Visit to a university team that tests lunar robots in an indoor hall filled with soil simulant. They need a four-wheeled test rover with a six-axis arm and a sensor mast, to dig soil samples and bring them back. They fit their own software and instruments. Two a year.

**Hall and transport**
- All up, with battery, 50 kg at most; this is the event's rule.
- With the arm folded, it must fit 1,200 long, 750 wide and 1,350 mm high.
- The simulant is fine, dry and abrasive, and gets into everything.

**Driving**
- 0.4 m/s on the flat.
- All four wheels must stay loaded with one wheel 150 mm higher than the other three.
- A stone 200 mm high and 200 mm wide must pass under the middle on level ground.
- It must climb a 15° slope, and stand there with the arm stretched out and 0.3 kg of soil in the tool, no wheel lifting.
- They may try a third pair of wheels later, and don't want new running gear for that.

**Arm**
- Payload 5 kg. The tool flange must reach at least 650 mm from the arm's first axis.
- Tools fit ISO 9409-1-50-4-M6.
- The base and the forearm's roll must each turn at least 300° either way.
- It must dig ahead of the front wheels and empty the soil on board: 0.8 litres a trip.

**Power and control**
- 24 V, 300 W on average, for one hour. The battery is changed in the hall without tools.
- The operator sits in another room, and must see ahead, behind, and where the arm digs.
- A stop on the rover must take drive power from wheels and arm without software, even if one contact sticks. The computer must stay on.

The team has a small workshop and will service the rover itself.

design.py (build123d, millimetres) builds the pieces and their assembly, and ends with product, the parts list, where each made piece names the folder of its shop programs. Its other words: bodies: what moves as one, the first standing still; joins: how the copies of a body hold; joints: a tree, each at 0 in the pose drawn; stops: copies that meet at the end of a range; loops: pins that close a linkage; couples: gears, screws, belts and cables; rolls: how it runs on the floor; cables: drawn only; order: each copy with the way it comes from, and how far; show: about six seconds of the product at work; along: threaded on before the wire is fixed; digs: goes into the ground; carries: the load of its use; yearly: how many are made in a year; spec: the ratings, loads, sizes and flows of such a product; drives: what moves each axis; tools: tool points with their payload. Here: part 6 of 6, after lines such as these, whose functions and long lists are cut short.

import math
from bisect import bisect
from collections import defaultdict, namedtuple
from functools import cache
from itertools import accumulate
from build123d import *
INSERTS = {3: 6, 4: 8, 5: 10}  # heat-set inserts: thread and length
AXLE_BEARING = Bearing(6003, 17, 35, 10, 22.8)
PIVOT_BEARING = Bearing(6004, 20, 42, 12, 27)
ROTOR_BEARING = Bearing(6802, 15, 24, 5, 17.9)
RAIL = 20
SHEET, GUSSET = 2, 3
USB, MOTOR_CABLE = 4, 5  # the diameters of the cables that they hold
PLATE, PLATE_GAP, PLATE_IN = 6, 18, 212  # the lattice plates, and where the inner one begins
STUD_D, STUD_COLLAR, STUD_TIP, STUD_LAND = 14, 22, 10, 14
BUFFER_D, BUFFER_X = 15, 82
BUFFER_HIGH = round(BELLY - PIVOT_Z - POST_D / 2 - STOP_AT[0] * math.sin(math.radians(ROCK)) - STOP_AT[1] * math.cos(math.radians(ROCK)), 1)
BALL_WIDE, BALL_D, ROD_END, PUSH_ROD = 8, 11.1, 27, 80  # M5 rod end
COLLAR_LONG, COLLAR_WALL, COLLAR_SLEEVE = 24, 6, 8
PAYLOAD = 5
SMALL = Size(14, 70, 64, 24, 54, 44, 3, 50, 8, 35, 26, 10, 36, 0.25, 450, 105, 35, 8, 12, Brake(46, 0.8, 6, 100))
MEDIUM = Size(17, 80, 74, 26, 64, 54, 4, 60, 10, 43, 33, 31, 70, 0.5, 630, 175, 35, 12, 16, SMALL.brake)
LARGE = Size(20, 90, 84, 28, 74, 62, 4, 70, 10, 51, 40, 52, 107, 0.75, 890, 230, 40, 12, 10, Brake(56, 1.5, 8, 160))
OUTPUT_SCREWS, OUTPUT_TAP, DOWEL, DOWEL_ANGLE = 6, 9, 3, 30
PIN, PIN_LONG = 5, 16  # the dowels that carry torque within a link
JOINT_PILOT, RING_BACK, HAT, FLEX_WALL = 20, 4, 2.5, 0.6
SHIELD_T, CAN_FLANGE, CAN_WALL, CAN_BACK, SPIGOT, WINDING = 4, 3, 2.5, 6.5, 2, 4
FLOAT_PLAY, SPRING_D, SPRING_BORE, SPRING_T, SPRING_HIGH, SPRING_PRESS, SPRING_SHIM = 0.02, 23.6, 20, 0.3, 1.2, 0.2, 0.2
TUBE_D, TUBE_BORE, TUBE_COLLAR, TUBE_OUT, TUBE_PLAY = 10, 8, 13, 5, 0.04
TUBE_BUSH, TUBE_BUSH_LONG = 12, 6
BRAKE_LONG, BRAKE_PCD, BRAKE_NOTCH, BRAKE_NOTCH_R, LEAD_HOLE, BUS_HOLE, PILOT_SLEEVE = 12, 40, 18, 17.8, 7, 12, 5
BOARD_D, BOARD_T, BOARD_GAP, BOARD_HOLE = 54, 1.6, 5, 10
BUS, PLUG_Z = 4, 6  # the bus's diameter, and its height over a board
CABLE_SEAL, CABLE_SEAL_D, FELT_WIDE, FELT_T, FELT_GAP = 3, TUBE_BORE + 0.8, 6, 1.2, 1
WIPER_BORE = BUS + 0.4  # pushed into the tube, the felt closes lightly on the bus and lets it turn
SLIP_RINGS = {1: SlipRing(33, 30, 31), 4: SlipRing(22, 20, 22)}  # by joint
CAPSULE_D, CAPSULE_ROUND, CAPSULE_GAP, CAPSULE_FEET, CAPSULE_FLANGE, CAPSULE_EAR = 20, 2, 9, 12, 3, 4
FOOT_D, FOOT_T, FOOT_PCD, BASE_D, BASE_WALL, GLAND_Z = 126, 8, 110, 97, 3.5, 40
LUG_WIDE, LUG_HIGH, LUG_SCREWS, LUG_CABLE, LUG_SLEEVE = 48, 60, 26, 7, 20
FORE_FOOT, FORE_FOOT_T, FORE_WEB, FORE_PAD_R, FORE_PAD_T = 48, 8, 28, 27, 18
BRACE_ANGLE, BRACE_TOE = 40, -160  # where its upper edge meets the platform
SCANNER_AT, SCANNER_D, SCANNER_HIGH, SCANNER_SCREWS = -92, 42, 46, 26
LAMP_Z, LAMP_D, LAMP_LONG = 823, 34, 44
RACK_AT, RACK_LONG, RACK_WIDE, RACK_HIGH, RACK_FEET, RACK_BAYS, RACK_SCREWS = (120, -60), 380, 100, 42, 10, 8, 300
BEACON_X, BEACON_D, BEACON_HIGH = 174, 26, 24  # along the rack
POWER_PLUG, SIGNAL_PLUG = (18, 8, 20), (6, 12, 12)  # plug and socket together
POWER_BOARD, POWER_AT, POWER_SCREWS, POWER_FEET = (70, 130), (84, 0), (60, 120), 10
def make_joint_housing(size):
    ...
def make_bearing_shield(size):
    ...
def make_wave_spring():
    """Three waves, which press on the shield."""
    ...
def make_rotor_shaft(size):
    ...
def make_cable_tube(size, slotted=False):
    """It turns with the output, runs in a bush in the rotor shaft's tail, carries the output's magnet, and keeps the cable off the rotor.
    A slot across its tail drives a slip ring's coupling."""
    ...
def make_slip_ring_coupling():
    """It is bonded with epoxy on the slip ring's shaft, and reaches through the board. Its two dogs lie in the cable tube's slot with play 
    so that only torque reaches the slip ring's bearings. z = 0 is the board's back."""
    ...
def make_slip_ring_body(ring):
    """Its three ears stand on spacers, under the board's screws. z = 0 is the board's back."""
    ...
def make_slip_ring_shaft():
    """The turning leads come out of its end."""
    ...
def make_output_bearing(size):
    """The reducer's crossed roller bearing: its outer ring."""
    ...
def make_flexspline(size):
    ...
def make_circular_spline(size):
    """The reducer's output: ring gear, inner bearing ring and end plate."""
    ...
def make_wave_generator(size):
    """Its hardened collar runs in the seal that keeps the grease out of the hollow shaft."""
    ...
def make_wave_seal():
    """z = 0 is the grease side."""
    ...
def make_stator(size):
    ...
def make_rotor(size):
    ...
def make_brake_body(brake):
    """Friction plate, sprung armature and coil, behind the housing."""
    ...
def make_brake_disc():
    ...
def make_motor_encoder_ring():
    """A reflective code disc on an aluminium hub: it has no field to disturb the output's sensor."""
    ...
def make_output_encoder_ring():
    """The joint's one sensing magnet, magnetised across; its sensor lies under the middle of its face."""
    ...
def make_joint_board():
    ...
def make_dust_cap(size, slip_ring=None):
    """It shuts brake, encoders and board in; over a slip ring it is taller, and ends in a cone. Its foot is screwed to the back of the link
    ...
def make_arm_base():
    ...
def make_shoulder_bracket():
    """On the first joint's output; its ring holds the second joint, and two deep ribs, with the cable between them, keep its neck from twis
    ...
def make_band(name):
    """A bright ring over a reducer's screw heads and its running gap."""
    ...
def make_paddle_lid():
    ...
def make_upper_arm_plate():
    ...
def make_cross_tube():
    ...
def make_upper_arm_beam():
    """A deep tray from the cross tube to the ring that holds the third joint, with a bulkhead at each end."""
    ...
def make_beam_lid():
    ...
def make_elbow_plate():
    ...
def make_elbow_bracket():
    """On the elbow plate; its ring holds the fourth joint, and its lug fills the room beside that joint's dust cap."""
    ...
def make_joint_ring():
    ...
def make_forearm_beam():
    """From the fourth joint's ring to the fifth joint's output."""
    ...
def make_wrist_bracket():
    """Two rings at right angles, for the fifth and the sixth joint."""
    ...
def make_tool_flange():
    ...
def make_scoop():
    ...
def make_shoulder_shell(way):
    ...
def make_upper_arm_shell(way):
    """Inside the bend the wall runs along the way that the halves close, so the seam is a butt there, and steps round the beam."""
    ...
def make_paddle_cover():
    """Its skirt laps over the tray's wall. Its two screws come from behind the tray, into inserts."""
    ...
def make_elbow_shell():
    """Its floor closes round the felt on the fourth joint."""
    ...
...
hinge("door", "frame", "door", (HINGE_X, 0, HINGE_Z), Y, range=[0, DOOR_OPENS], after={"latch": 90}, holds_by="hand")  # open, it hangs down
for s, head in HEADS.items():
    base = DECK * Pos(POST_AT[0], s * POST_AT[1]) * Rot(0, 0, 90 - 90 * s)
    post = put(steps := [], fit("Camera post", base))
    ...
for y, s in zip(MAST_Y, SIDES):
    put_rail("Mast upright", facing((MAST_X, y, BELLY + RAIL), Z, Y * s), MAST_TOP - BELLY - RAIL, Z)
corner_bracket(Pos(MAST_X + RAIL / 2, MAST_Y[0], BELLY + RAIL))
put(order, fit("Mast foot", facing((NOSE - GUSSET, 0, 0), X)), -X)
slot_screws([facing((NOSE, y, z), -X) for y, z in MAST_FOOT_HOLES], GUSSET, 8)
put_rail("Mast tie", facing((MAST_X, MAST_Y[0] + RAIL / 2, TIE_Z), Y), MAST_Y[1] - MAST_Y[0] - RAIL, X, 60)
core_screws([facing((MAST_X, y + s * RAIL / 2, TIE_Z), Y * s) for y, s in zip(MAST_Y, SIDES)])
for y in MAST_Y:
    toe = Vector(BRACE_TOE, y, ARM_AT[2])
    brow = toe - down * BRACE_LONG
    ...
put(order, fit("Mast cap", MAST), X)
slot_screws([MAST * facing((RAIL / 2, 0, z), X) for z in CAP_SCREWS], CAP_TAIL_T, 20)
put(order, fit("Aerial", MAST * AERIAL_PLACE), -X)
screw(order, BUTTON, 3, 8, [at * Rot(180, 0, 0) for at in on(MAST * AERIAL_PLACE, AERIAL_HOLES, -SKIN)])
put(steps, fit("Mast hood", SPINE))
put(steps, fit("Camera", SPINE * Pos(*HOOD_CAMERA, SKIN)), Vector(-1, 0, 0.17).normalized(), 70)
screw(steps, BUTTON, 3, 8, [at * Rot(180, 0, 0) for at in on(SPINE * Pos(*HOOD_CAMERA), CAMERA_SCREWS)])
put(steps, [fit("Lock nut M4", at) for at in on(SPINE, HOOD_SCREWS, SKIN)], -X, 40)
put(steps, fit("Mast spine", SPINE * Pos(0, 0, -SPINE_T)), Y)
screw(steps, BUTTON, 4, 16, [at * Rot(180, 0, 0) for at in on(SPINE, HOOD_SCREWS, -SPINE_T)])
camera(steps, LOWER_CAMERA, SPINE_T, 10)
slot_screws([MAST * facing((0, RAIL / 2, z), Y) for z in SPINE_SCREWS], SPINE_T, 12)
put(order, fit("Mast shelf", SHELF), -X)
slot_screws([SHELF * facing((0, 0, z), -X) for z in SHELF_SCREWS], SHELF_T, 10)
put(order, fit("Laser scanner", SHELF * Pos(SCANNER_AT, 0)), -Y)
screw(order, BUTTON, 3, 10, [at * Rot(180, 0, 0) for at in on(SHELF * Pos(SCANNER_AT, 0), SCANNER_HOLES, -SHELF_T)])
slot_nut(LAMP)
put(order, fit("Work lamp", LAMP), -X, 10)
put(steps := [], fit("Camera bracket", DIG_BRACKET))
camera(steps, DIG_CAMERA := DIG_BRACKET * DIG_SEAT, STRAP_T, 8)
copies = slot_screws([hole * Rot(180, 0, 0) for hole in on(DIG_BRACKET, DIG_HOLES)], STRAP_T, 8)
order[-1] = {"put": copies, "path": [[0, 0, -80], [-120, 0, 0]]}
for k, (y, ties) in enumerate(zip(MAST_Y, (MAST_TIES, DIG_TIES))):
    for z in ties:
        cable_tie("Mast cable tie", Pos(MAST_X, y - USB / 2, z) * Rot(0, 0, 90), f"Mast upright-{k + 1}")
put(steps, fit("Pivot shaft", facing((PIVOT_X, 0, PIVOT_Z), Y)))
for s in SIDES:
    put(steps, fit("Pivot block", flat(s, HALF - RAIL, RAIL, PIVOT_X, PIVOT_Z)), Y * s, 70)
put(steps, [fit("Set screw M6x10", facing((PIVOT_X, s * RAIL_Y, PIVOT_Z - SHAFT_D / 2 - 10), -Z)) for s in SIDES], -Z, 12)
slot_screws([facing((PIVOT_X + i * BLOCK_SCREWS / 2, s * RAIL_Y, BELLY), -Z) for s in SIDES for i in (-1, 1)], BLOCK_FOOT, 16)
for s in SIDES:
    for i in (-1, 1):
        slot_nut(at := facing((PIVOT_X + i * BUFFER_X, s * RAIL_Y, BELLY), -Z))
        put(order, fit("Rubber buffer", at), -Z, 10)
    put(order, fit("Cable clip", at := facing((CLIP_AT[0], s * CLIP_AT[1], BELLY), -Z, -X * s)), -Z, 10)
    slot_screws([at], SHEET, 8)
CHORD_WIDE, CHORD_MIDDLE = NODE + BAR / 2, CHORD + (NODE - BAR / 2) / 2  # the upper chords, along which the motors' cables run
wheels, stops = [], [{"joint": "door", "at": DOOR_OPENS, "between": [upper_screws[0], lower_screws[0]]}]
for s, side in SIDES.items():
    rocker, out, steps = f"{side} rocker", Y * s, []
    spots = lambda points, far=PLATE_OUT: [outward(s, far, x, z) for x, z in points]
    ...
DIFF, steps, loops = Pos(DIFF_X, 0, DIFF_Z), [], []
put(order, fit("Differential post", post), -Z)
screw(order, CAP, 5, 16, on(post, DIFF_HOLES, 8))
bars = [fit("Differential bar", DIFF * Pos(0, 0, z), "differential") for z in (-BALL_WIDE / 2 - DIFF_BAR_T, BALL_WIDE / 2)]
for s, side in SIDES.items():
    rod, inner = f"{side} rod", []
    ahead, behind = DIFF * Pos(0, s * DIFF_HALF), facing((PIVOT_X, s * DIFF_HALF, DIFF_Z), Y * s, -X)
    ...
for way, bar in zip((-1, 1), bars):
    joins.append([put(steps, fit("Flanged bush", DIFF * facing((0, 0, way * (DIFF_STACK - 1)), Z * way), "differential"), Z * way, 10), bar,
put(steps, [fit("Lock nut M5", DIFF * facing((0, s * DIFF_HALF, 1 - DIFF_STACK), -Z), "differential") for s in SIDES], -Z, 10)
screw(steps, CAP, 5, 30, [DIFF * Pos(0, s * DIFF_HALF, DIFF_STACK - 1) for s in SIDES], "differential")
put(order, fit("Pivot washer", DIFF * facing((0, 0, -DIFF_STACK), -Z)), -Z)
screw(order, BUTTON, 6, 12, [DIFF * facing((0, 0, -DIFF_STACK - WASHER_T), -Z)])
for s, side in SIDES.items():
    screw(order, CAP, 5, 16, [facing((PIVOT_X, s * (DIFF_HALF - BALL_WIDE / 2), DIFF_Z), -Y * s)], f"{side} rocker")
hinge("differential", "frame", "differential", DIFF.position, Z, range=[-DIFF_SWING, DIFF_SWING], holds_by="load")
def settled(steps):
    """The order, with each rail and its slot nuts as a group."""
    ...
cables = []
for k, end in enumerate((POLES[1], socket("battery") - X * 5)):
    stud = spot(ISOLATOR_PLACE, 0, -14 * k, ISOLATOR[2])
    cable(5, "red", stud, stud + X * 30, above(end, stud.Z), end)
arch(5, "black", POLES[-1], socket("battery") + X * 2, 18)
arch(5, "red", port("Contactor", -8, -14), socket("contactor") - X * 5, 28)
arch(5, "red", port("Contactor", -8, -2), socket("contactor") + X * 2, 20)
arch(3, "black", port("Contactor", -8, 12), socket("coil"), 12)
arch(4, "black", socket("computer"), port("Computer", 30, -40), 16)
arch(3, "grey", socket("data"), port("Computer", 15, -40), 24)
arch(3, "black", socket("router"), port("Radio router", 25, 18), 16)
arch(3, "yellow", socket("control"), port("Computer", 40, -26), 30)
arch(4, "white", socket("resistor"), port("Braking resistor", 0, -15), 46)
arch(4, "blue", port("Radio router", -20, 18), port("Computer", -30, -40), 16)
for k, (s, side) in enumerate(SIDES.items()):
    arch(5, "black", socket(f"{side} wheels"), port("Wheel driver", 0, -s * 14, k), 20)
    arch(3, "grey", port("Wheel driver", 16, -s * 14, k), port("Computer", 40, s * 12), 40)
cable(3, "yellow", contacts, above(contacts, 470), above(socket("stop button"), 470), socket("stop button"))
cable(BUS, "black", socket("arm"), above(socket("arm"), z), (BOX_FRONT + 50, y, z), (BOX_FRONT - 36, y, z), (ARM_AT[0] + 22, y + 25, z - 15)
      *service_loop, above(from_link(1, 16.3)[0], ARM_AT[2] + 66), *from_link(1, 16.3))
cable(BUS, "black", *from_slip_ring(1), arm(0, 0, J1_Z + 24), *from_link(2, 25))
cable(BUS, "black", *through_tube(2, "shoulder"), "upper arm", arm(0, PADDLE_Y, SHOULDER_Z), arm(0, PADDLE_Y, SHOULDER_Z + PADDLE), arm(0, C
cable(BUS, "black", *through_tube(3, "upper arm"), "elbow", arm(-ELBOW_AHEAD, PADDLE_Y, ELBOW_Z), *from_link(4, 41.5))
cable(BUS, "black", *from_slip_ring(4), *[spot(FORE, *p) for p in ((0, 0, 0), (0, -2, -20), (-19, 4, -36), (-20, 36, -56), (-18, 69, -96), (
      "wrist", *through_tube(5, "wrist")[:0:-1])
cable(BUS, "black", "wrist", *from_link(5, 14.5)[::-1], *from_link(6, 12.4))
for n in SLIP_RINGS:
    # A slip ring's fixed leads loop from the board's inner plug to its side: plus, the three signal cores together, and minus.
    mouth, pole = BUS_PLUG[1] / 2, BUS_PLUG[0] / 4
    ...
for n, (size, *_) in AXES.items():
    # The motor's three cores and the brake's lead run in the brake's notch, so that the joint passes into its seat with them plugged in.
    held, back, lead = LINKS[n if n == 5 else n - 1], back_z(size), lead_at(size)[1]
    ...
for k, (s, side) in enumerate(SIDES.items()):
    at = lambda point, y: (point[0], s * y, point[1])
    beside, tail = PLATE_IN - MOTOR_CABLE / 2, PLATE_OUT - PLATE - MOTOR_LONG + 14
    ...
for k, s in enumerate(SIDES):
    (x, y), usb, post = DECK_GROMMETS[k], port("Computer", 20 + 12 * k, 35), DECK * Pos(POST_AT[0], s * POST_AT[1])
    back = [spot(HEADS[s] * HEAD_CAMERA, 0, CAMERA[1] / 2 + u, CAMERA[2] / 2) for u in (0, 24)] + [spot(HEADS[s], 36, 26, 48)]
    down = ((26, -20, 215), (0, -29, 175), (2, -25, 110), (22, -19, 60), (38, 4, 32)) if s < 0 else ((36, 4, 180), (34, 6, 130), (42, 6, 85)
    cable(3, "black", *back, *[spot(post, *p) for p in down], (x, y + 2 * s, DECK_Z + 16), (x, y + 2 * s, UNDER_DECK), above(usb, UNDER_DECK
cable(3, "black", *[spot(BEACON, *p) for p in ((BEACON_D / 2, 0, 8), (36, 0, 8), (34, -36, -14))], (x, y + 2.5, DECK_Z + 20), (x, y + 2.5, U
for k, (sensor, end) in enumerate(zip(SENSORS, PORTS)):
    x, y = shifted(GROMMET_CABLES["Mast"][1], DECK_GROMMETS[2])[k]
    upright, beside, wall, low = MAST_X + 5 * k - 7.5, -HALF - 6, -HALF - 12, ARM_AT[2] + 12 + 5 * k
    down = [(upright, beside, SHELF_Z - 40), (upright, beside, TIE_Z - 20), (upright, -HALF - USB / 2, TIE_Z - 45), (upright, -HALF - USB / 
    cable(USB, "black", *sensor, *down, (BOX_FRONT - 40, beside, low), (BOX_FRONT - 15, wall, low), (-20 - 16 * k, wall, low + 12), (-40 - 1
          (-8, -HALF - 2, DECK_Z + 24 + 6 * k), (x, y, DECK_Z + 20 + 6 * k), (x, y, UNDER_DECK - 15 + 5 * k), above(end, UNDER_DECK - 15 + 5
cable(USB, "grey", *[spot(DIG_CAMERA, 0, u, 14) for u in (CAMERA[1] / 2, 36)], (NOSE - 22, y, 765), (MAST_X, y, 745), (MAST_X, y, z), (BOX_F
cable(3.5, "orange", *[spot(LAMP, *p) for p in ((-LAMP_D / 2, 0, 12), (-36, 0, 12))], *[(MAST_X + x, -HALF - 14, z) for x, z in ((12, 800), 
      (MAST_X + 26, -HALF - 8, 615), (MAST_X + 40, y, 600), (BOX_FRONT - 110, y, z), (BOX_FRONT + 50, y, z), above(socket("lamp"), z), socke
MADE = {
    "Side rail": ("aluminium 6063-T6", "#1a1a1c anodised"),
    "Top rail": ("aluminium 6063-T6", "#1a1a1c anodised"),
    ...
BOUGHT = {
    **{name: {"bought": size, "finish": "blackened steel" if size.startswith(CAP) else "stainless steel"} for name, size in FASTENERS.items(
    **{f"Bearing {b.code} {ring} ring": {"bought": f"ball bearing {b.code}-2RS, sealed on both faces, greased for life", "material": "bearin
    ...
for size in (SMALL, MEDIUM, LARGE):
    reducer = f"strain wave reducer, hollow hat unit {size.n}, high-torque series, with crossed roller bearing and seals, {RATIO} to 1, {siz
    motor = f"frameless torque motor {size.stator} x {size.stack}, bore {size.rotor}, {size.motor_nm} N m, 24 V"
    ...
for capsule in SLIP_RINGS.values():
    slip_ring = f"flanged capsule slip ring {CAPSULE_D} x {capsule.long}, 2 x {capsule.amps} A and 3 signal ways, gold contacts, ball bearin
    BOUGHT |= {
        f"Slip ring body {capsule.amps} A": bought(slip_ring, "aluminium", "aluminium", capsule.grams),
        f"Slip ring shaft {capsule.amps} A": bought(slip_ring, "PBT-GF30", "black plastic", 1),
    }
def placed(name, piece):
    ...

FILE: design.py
if __name__ == "__main__":
    assembly = Compound(children=[
        *placed("Side rail", make_side_rail()),  # Side rail
        *placed("Top rail", make_top_rail()),  # Top rail
        *placed("Cross rail", make_cross_rail()),  # Cross rail
        *placed("Pillar", make_pillar()),  # Pillar
        *placed("Mast upright", make_mast_upright()),  # Mast upright
        *placed("Mast tie", make_mast_tie()),  # Mast tie
        *placed("Mast brace", make_mast_brace()),  # Mast brace
        *placed("Brace foot strap", make_strap(BRACE_ANGLE)),  # Brace foot strap
        *placed("Brace head strap", make_strap(90 - BRACE_ANGLE)),  # Brace head strap
        *placed("Gusset", make_gusset()),  # Gusset
        *placed("Mast foot", make_mast_foot()),  # Mast foot
        *placed("Arm platform", make_arm_platform()),  # Arm platform
        *placed("Hand hole lid", make_hand_hole_lid()),  # Hand hole lid
        *placed("Camera bracket", make_camera_bracket()),  # Camera bracket
        *placed("Mast spine", make_mast_spine()),  # Mast spine
        *placed("Rocker leg", make_rocker_leg()),  # Rocker leg
        *placed("Rocker hub", make_rocker_hub()),  # Rocker hub
        *placed("Pivot block", make_pivot_block()),  # Pivot block
        *placed("Rocker post", make_rocker_post()),  # Rocker post
        *placed("Differential post", make_differential_post()),  # Differential post
        *placed("Differential bar", make_differential_bar()),  # Differential bar
        *placed("Drive housing", make_drive_housing()),  # Drive housing
        *placed("Side panel", make_side_panel()),  # Side panel
        *placed("Front panel", make_front_panel()),  # Front panel
        *placed("Door", make_door()),  # Door
        *placed("Sill", make_sill()),  # Sill
        *placed("Floor", make_floor()),  # Floor
        *placed("Deck", make_deck()),  # Deck
        *placed("Deck rack", make_deck_rack()),  # Deck rack
        *placed("Latch keeper", make_latch_keeper()),  # Latch keeper
        *placed("Turn button", make_turn_button()),  # Turn button
        *placed("Pivot washer", make_pivot_washer()),  # Pivot washer
        *placed("Idle hub", make_idle_hub()),  # Idle hub
        *placed("Rocker outer plate", make_rocker_plate(outer=True)),  # Rocker outer plate
        *placed("Rocker inner plate", make_rocker_plate(outer=False)),  # Rocker inner plate
        *placed("Bogie outer plate", make_bogie_plate(outer=True)),  # Bogie outer plate
        *placed("Bogie inner plate", make_bogie_plate(outer=False)),  # Bogie inner plate
        *placed("Bogie pin", make_bogie_pin()),  # Bogie pin
        *placed("Pivot shaft", make_pivot_shaft()),  # Pivot shaft
        *placed("Axle", make_axle()),  # Axle
        *placed("Rod stud", make_rod_stud()),  # Rod stud
        *placed("Pivot spacer", make_bearing_spacer(PIVOT_BEARING)),  # Pivot spacer
        *placed("Axle spacer", make_bearing_spacer(AXLE_BEARING)),  # Axle spacer
        *placed("Wheel disc", make_wheel_disc()),  # Wheel disc
        *placed("Wheel ring", make_wheel_ring()),  # Wheel ring
        *placed("Tyre", make_tyre()),  # Tyre
        *placed("Motor collar", make_motor_collar()),  # Motor collar
        *placed("Beacon holder", make_beacon_holder()),  # Beacon holder
        *placed("Mast cap", make_mast_cap()),  # Mast cap
        *placed("Mast hood", make_mast_hood()),  # Mast hood
        *placed("Post head", make_post_head()),  # Post head

        *placed("Mast shelf", make_mast_shelf()),  # Mast shelf
        *placed("Stop guard", make_stop_guard()),  # Stop guard
        *placed("Scoop", make_scoop()),  # Scoop
        *placed("Sample tray", make_sample_tray()),  # Sample tray
        *placed("Battery cradle left", make_battery_cradle(-1)),  # Battery cradle left
        *placed("Post foot left", make_post_foot(-1)),  # Post foot left
        *placed("Battery cradle right", make_battery_cradle(1)),  # Battery cradle right
        *placed("Post foot right", make_post_foot(1)),  # Post foot right
        *placed("Camera post", make_camera_post()),  # Camera post
        *placed("Arm base", make_arm_base()),  # Arm base
        *placed("Upper arm plate", make_upper_arm_plate()),  # Upper arm plate
        *placed("Elbow plate", make_elbow_plate()),  # Elbow plate
        *placed("Paddle lid", make_paddle_lid()),  # Paddle lid
        *placed("Beam lid", make_beam_lid()),  # Beam lid
        *placed("Shoulder band", make_band("Shoulder band")),  # Shoulder band
        *placed("Elbow band", make_band("Elbow band")),  # Elbow band
        *placed("Shoulder bracket", make_shoulder_bracket()),  # Shoulder bracket
        *placed("Cross tube", make_cross_tube()),  # Cross tube
        *placed("Upper arm beam", make_upper_arm_beam()),  # Upper arm beam
        *placed("Elbow bracket", make_elbow_bracket()),  # Elbow bracket
        *placed("Forearm beam", make_forearm_beam()),  # Forearm beam
        *placed("Wrist bracket", make_wrist_bracket()),  # Wrist bracket
        *placed("Joint ring", make_joint_ring()),  # Joint ring
        *placed("Tool flange", make_tool_flange()),  # Tool flange
        *placed("Paddle cover", make_paddle_cover()),  # Paddle cover
        *placed("Elbow shell", make_elbow_shell()),  # Elbow shell
        *placed("Shoulder shell front", make_shoulder_shell(-1)),  # Shoulder shell front
        *placed("Shoulder shell rear", make_shoulder_shell(1)),  # Shoulder shell rear
        *placed("Upper arm shell front", make_upper_arm_shell(-1)),  # Upper arm shell front
        *placed("Upper arm shell rear", make_upper_arm_shell(1)),  # Upper arm shell rear
        *placed("Forearm shell front", make_forearm_shell(-1)),  # Forearm shell front
        *placed("Forearm shell rear", make_forearm_shell(1)),  # Forearm shell rear
        *placed("Wrist shell lower", make_wrist_shell(-1)),  # Wrist shell lower
        *placed("Wrist shell upper", make_wrist_shell(1)),  # Wrist shell upper
        *placed("Joint housing size 14", make_joint_housing(SMALL)),  # Joint housing size 14
        *placed("Bearing shield size 14", make_bearing_shield(SMALL)),  # Bearing shield size 14
        *placed("Rotor shaft size 14", make_rotor_shaft(SMALL)),  # Rotor shaft size 14
        *placed("Cable tube size 14", make_cable_tube(SMALL, slotted=True)),  # Cable tube size 14
        *placed("Dust cap size 14", make_dust_cap(SMALL)),  # Dust cap size 14
        *placed("Joint housing size 17", make_joint_housing(MEDIUM)),  # Joint housing size 17
        *placed("Bearing shield size 17", make_bearing_shield(MEDIUM)),  # Bearing shield size 17
        *placed("Rotor shaft size 17", make_rotor_shaft(MEDIUM)),  # Rotor shaft size 17
        *placed("Cable tube size 17", make_cable_tube(MEDIUM)),  # Cable tube size 17
        *placed("Dust cap size 17", make_dust_cap(MEDIUM)),  # Dust cap size 17
        *placed("Joint housing size 20", make_joint_housing(LARGE)),  # Joint housing size 20
        *placed("Bearing shield size 20", make_bearing_shield(LARGE)),  # Bearing shield size 20
        *placed("Rotor shaft size 20", make_rotor_shaft(LARGE)),  # Rotor shaft size 20
        *placed("Cable tube size 20", make_cable_tube(LARGE, slotted=True)),  # Cable tube size 20
        *placed("Dust cap size 20", make_dust_cap(LARGE)),  # Dust cap size 20
        *placed("Tall dust cap size 14", make_dust_cap(SMALL, SLIP_RINGS[4])),  # Tall dust cap size 14
        *placed("Tall dust cap size 20", make_dust_cap(LARGE, SLIP_RINGS[1])),  # Tall dust cap size 20
        *placed("Slip ring coupling", make_slip_ring_coupling()),  # Slip ring coupling
        *placed("Joint driver board", make_joint_board()),  # Joint driver board
        *placed("Power board", make_power_board()),  # Power board
        *placed("Output bearing size 14", make_output_bearing(SMALL)),  # Output bearing size 14
        *placed("Flexspline size 14", make_flexspline(SMALL)),  # Flexspline size 14
        *placed("Circular spline size 14", make_circular_spline(SMALL)),  # Circular spline size 14
        *placed("Wave generator size 14", make_wave_generator(SMALL)),  # Wave generator size 14
        *placed("Stator size 14", make_stator(SMALL)),  # Stator size 14
        *placed("Rotor size 14", make_rotor(SMALL)),  # Rotor size 14
        *placed("Felt strip size 14", make_felt(SMALL)),  # Felt strip size 14
        *placed("O-ring 55x2", make_o_ring(SMALL)),  # O-ring 55x2
        *placed("Output bearing size 17", make_output_bearing(MEDIUM)),  # Output bearing size 17
        *placed("Flexspline size 17", make_flexspline(MEDIUM)),  # Flexspline size 17
        *placed("Circular spline size 17", make_circular_spline(MEDIUM)),  # Circular spline size 17
        *placed("Wave generator size 17", make_wave_generator(MEDIUM)),  # Wave generator size 17
        *placed("Stator size 17", make_stator(MEDIUM)),  # Stator size 17
        *placed("Rotor size 17", make_rotor(MEDIUM)),  # Rotor size 17
        *placed("Felt strip size 17", make_felt(MEDIUM)),  # Felt strip size 17
        *placed("O-ring 65x2", make_o_ring(MEDIUM)),  # O-ring 65x2
        *placed("Output bearing size 20", make_output_bearing(LARGE)),  # Output bearing size 20
        *placed("Flexspline size 20", make_flexspline(LARGE)),  # Flexspline size 20
        *placed("Circular spline size 20", make_circular_spline(LARGE)),  # Circular spline size 20
        *placed("Wave generator size 20", make_wave_generator(LARGE)),  # Wave generator size 20
        *placed("Stator size 20", make_stator(LARGE)),  # Stator size 20
        *placed("Rotor size 20", make_rotor(LARGE)),  # Rotor size 20
        *placed("Felt strip size 20", make_felt(LARGE)),  # Felt strip size 20
        *placed("O-ring 75x2", make_o_ring(LARGE)),  # O-ring 75x2
        *placed("Aerial", make_aerial()),  # Aerial
        *placed("Motor encoder ring", make_motor_encoder_ring()),  # Motor encoder ring
        *placed("Output encoder ring", make_output_encoder_ring()),  # Output encoder ring
        *placed("Gear motor", make_gear_motor()),  # Gear motor
        *placed("Gear motor shaft", make_gear_motor_shaft()),  # Gear motor shaft
        *placed("Circlip", make_circlip()),  # Circlip
        *placed("Axle plug", make_axle_plug()),  # Axle plug
        *placed("Rod end", make_rod_end()),  # Rod end
        *placed("Rod end ball", make_rod_end_ball()),  # Rod end ball
        *placed("Flanged bush", make_flanged_bush()),  # Flanged bush
        *placed("Corner bracket", make_corner_bracket()),  # Corner bracket
        *placed("Shoulder screw", make_shoulder_screw()),  # Shoulder screw
        *placed("Camera", make_camera()),  # Camera
        *placed("Battery", make_battery()),  # Battery
        *placed("Battery isolator", make_battery_isolator()),  # Battery isolator
        *placed("Bearing 6003 outer ring", make_bearing_ring(AXLE_BEARING, outer=True)),  # Bearing 6003 outer ring
        *placed("Bearing 6003 inner ring", make_bearing_ring(AXLE_BEARING, outer=False)),  # Bearing 6003 inner ring
        *placed("Bearing 6004 outer ring", make_bearing_ring(PIVOT_BEARING, outer=True)),  # Bearing 6004 outer ring
        *placed("Bearing 6004 inner ring", make_bearing_ring(PIVOT_BEARING, outer=False)),  # Bearing 6004 inner ring
        *placed("Bearing 6802 outer ring", make_bearing_ring(ROTOR_BEARING, outer=True)),  # Bearing 6802 outer ring
        *placed("Bearing 6802 inner ring", make_bearing_ring(ROTOR_BEARING, outer=False)),  # Bearing 6802 inner ring
        *placed("Shaft seal", make_shaft_seal()),  # Shaft seal
        *placed("Left grommet", make_grommet("Left")),  # Left grommet
        *placed("Right grommet", make_grommet("Right")),  # Right grommet
        *placed("Mast grommet", make_grommet("Mast")),  # Mast grommet
        *placed("Front grommet", make_grommet("Front")),  # Front grommet
        *placed("Wave generator seal", make_wave_seal()),  # Wave generator seal
        *placed("Tube bush", make_ring(TUBE_BUSH, TUBE_D, TUBE_BUSH_LONG)),  # Tube bush
        *placed("Wave spring", make_wave_spring()),  # Wave spring
        *placed("Bearing shim", make_ring(SPRING_D, SPRING_BORE, SPRING_SHIM)),  # Bearing shim
        *placed("Cable seal", make_ring(CABLE_SEAL_D, BUS, -CABLE_SEAL)),  # Cable seal
        *placed("Cable wiper", make_ring(CABLE_SEAL_D, WIPER_BORE, -CABLE_SEAL)),  # Cable wiper
        *placed("Slip ring body 30 A", make_slip_ring_body(SLIP_RINGS[1])),  # Slip ring body 30 A
        *placed("Slip ring shaft 30 A", make_slip_ring_shaft()),  # Slip ring shaft 30 A
        *placed("Slip ring body 20 A", make_slip_ring_body(SLIP_RINGS[4])),  # Slip ring body 20 A
        *placed("Slip ring shaft 20 A", make_slip_ring_shaft()),  # Slip ring shaft 20 A
        *placed("Tube plug", make_ring(CABLE_SEAL_D, 0, -CABLE_SEAL)),  # Tube plug
        *placed("Wheel connector", make_wheel_connector()),  # Wheel connector
        *placed("Cable clip", make_cable_clip()),  # Cable clip
        *placed("Stop button body", make_stop_button_body()),  # Stop button body
        *placed("Stop button head", make_stop_button_head()),  # Stop button head
        *placed("Stop button nut", make_stop_button_nut()),  # Stop button nut
        *placed("Stop button contacts", make_stop_button_contacts()),  # Stop button contacts
        *placed("Bus connector", make_bus_connector()),  # Bus connector
        *placed("Motor connector", make_motor_connector()),  # Motor connector
        *placed("Power connector", make_connector(POWER_PLUG)),  # Power connector
        *placed("Signal connector", make_connector(SIGNAL_PLUG)),  # Signal connector
        *placed("Hinge fixed leaf", make_hinge_leaf(moving=False)),  # Hinge fixed leaf
        *placed("Hinge door leaf", make_hinge_leaf(moving=True)),  # Hinge door leaf
        *placed("Cable gland M12", make_gland()),  # Cable gland M12
        *placed("Rubber buffer", make_stud_unit(BUFFER_D, BUFFER_HIGH, 1)),  # Rubber buffer
        *placed("Work lamp", make_stud_unit(LAMP_D, LAMP_LONG, 6)),  # Work lamp
        *placed("Laser scanner", make_tapped_unit(SCANNER_D, SCANNER_HIGH, 5, 3, SCANNER_HOLES)),  # Laser scanner
        *placed("Beacon", make_tapped_unit(BEACON_D, BEACON_HIGH, 6, 4, [(0, 0)])),  # Beacon
        *placed("Computer", make_unit("Computer")),  # Computer
        *placed("Radio router", make_unit("Radio router")),  # Radio router
        *placed("Wheel driver", make_unit("Wheel driver")),  # Wheel driver
        *placed("Contactor", make_unit("Contactor")),  # Contactor
        *placed("Braking resistor", make_unit("Braking resistor")),  # Braking resistor
        *placed("Slot nut M5", make_slot_nut()),  # Slot nut M5
        *placed("Washer M6", make_ring(12, 6.4, 1.6)),  # Washer M6
        *placed("Washer M5", make_ring(10, 5.3, 1)),  # Washer M5
        *placed("Lock nut M3", make_lock_nut(3)),  # Lock nut M3
        *placed("Lock nut M4", make_lock_nut(4)),  # Lock nut M4
        *placed("Lock nut M5", make_lock_nut(5)),  # Lock nut M5
        *placed("Thin nut M5", make_nut(5, 8, 2.7)),  # Thin nut M5
        *placed("Gland nut M12", make_nut(12, 18, 6)),  # Gland nut M12
        *placed("Gland nut M16", make_nut(16, 24, 8)),  # Gland nut M16
        *placed("Insert M3", make_ring(4, 3, -INSERTS[3])),  # Insert M3
        *placed("Insert M4", make_ring(5, 4, -INSERTS[4])),  # Insert M4
        *placed("Insert M5", make_ring(6, 5, -INSERTS[5])),  # Insert M5
        *placed("Battery plug", make_connector(POWER_PLUG)),  # Battery plug
        *placed("Brake body 46", make_brake_body(SMALL.brake)),  # Brake body 46
        *placed("Brake body 56", make_brake_body(LARGE.brake)),  # Brake body 56
        *placed("Brake disc 46", make_brake_disc()),  # Brake disc 46
        *placed("Brake disc 56", make_brake_disc()),  # Brake disc 56
        *placed("Cable sleeve 7x6.5", make_ring(LEAD_HOLE + 0.2, 5.5, CAN_BACK)),  # Cable sleeve 7x6.5
        *placed("Cable sleeve 12x8", make_ring(BUS_HOLE + 0.3, 10, FORE_FOOT_T)),  # Cable sleeve 12x8
        *placed("Cable sleeve 12x20", make_ring(BUS_HOLE + 0.3, 10, LUG_SLEEVE)),  # Cable sleeve 12x20
        *placed("Cable sleeve 20x5", make_ring(JOINT_PILOT + 0.3, TUBE_COLLAR + 1, PILOT_SLEEVE)),  # Cable sleeve 20x5
        *placed("Mast cable tie", make_cable_tie(RAIL + USB, RAIL)),  # Mast cable tie
        *placed("Leg cable tie", make_cable_tie(PLATE + MOTOR_CABLE, CHORD_WIDE)),  # Leg cable tie
        *placed("Wave washer M5", make_ring(11, 5.3, 0.5)),  # Wave washer M5
        *placed("Large washer M5", make_ring(20, 5.3, 1.5)),  # Large washer M5
        *placed("Large washer M6", make_ring(18, 6.4, 1.6)),  # Large washer M6
        *placed("Spacer M3x5", make_ring(6, 3.2, BOARD_GAP)),  # Spacer M3x5
        *placed("Spacer M3x10", make_ring(6, 3.2, POWER_FEET)),  # Spacer M3x10
        *placed("Spacer M3x12", make_ring(6, 3.2, CAPSULE_FEET)),  # Spacer M3x12
        *placed("Spacer M4x10", make_ring(8, 4.3, RACK_FEET)),  # Spacer M4x10
        *placed("Spacer M4x40", make_ring(8, 4.3, RACK_HIGH - SHEET)),  # Spacer M4x40
        *placed("Spacer M5x18", make_ring(10, 5.3, PLATE_GAP)),  # Spacer M5x18
        *placed("Spacer M5x24", make_ring(COLLAR_SLEEVE, 5.3, COLLAR_LONG)),  # Spacer M5x24
        *placed("Spacer M6x18", make_ring(12, 6.4, PLATE_GAP)),  # Spacer M6x18
        *placed("Spacer M14x18", make_ring(20, STUD_D + 0.3, PLATE_GAP)),  # Spacer M14x18
        *placed("Dowel 3x8", make_dowel(DOWEL, 8)),  # Dowel 3x8
        *placed("Dowel 3x18", make_dowel(DOWEL, 18)),  # Dowel 3x18
        *placed("Dowel 5x16", make_dowel(PIN, PIN_LONG)),  # Dowel 5x16
        *placed("Push rod", make_ring(5, 0, -PUSH_ROD)),  # Push rod
        *placed("Set screw M6x10", make_ring(6, 0, -10)),  # Set screw M6x10
        *placed("Countersunk screw M5x16", make_sunk_screw(16)),  # Countersunk screw M5x16
        *placed("Cap screw M3x12", make_screw(CAP, 3, 12)),  # Cap screw M3x12
        *placed("Cap screw M3x25", make_screw(CAP, 3, 25)),  # Cap screw M3x25
        *placed("Cap screw M3x35", make_screw(CAP, 3, 35)),  # Cap screw M3x35
        *placed("Cap screw M3x40", make_screw(CAP, 3, 40)),  # Cap screw M3x40
        *placed("Cap screw M4x12", make_screw(CAP, 4, 12)),  # Cap screw M4x12
        *placed("Cap screw M4x16", make_screw(CAP, 4, 16)),  # Cap screw M4x16
        *placed("Cap screw M4x50", make_screw(CAP, 4, 50)),  # Cap screw M4x50
        *placed("Cap screw M4x65", make_screw(CAP, 4, 65)),  # Cap screw M4x65
        *placed("Cap screw M5x16", make_screw(CAP, 5, 16)),  # Cap screw M5x16
        *placed("Cap screw M5x20", make_screw(CAP, 5, 20)),  # Cap screw M5x20
        *placed("Cap screw M5x30", make_screw(CAP, 5, 30)),  # Cap screw M5x30
        *placed("Cap screw M5x55", make_screw(CAP, 5, 55)),  # Cap screw M5x55
        *placed("Cap screw M5x75", make_screw(CAP, 5, 75)),  # Cap screw M5x75
        *placed("Cap screw M5x80", make_screw(CAP, 5, 80)),  # Cap screw M5x80
        *placed("Cap screw M6x16", make_screw(CAP, 6, 16)),  # Cap screw M6x16
        *placed("Button screw M3x8", make_screw(BUTTON, 3, 8)),  # Button screw M3x8
        *placed("Button screw M3x10", make_screw(BUTTON, 3, 10)),  # Button screw M3x10
        *placed("Button screw M3x12", make_screw(BUTTON, 3, 12)),  # Button screw M3x12
        *placed("Button screw M3x20", make_screw(BUTTON, 3, 20)),  # Button screw M3x20
        *placed("Button screw M4x8", make_screw(BUTTON, 4, 8)),  # Button screw M4x8
        *placed("Button screw M4x10", make_screw(BUTTON, 4, 10)),  # Button screw M4x10
        *placed("Button screw M4x12", make_screw(BUTTON, 4, 12)),  # Button screw M4x12
        *placed("Button screw M4x16", make_screw(BUTTON, 4, 16)),  # Button screw M4x16
        *placed("Button screw M4x20", make_screw(BUTTON, 4, 20)),  # Button screw M4x20
        *placed("Button screw M5x8", make_screw(BUTTON, 5, 8)),  # Button screw M5x8
        *placed("Button screw M5x10", make_screw(BUTTON, 5, 10)),  # Button screw M5x10
        *placed("Button screw M5x12", make_screw(BUTTON, 5, 12)),  # Button screw M5x12
        *placed("Button screw M5x16", make_screw(BUTTON, 5, 16)),  # Button screw M5x16
        *placed("Button screw M5x20", make_screw(BUTTON, 5, 20)),  # Button screw M5x20
        *placed("Button screw M5x25", make_screw(BUTTON, 5, 25)),  # Button screw M5x25
        *placed("Button screw M5x30", make_screw(BUTTON, 5, 30)),  # Button screw M5x30
        *placed("Button screw M6x12", make_screw(BUTTON, 6, 12)),  # Button screw M6x12
        *placed("Button screw M6x40", make_screw(BUTTON, 6, 40)),  # Button screw M6x40
    ])

product = {
    "name": "Lunar test rover with a six-axis arm",
    "yearly": 2,
    "pieces": {**{name: {"folder": name.lower().replace(" ", "_"), "material": material, "finish": finish} for name, (material, finish) in MADE.items()}, **BOUGHT},
    "bodies": dict(bodies),
    "joins": joins,
    "joints": joints,
    "stops": stops,
    "loops": loops,
    "couples": couples,
    "drives": drives,
    "tools": [{"on": "Tool flange-1", "at": rounded(TOOL.position), "payload_kg": PAYLOAD}],
    "rolls": {"along": [-1, 0, 0], "wheels": wheels},
    "cables": cables,
    "order": settled(order),
    "digs": ["Scoop-1"],
    "show": [
        {"move": {"roll": 350}, "seconds": 1.2},
        {"move": {"J3": -75, "J5": -20}, "seconds": 0.8},
        {"move": {"J2": 114, "J3": -122, "J5": -12}, "seconds": 1.3},
        {"move": {"J3": -132, "J5": -75}, "seconds": 0.7},
        {"move": {"J2": -15, "J3": -50, "J5": -35}, "seconds": 1.2},
        {"move": {"J1": -205}, "seconds": 2},
        {"move": {"J2": -28, "J3": -5, "J5": -62}, "seconds": 0.8},
        {"move": {"J2": -45, "J3": -13, "J4": 15, "J5": 19}, "seconds": 0.8},
        {"move": {"J6": 170}, "seconds": 1},
    ],
    "carries": [{"on": ["Deck-1"], "newtons": 100}],
    "spec": {"grams": 42000, "volts": 24, "watts": 300, "run_hours": 1, "mates": [["Tool flange-1", "PCD 50"]]},
}
product["pieces"]["Arm base"]["threads"] = [{"male": False, "d": 12, "pitch": 1.5, "from": [0, BASE_D / 2, GLAND_Z], "to": [0, BASE_D / 2 - BASE_WALL, GLAND_Z]}]
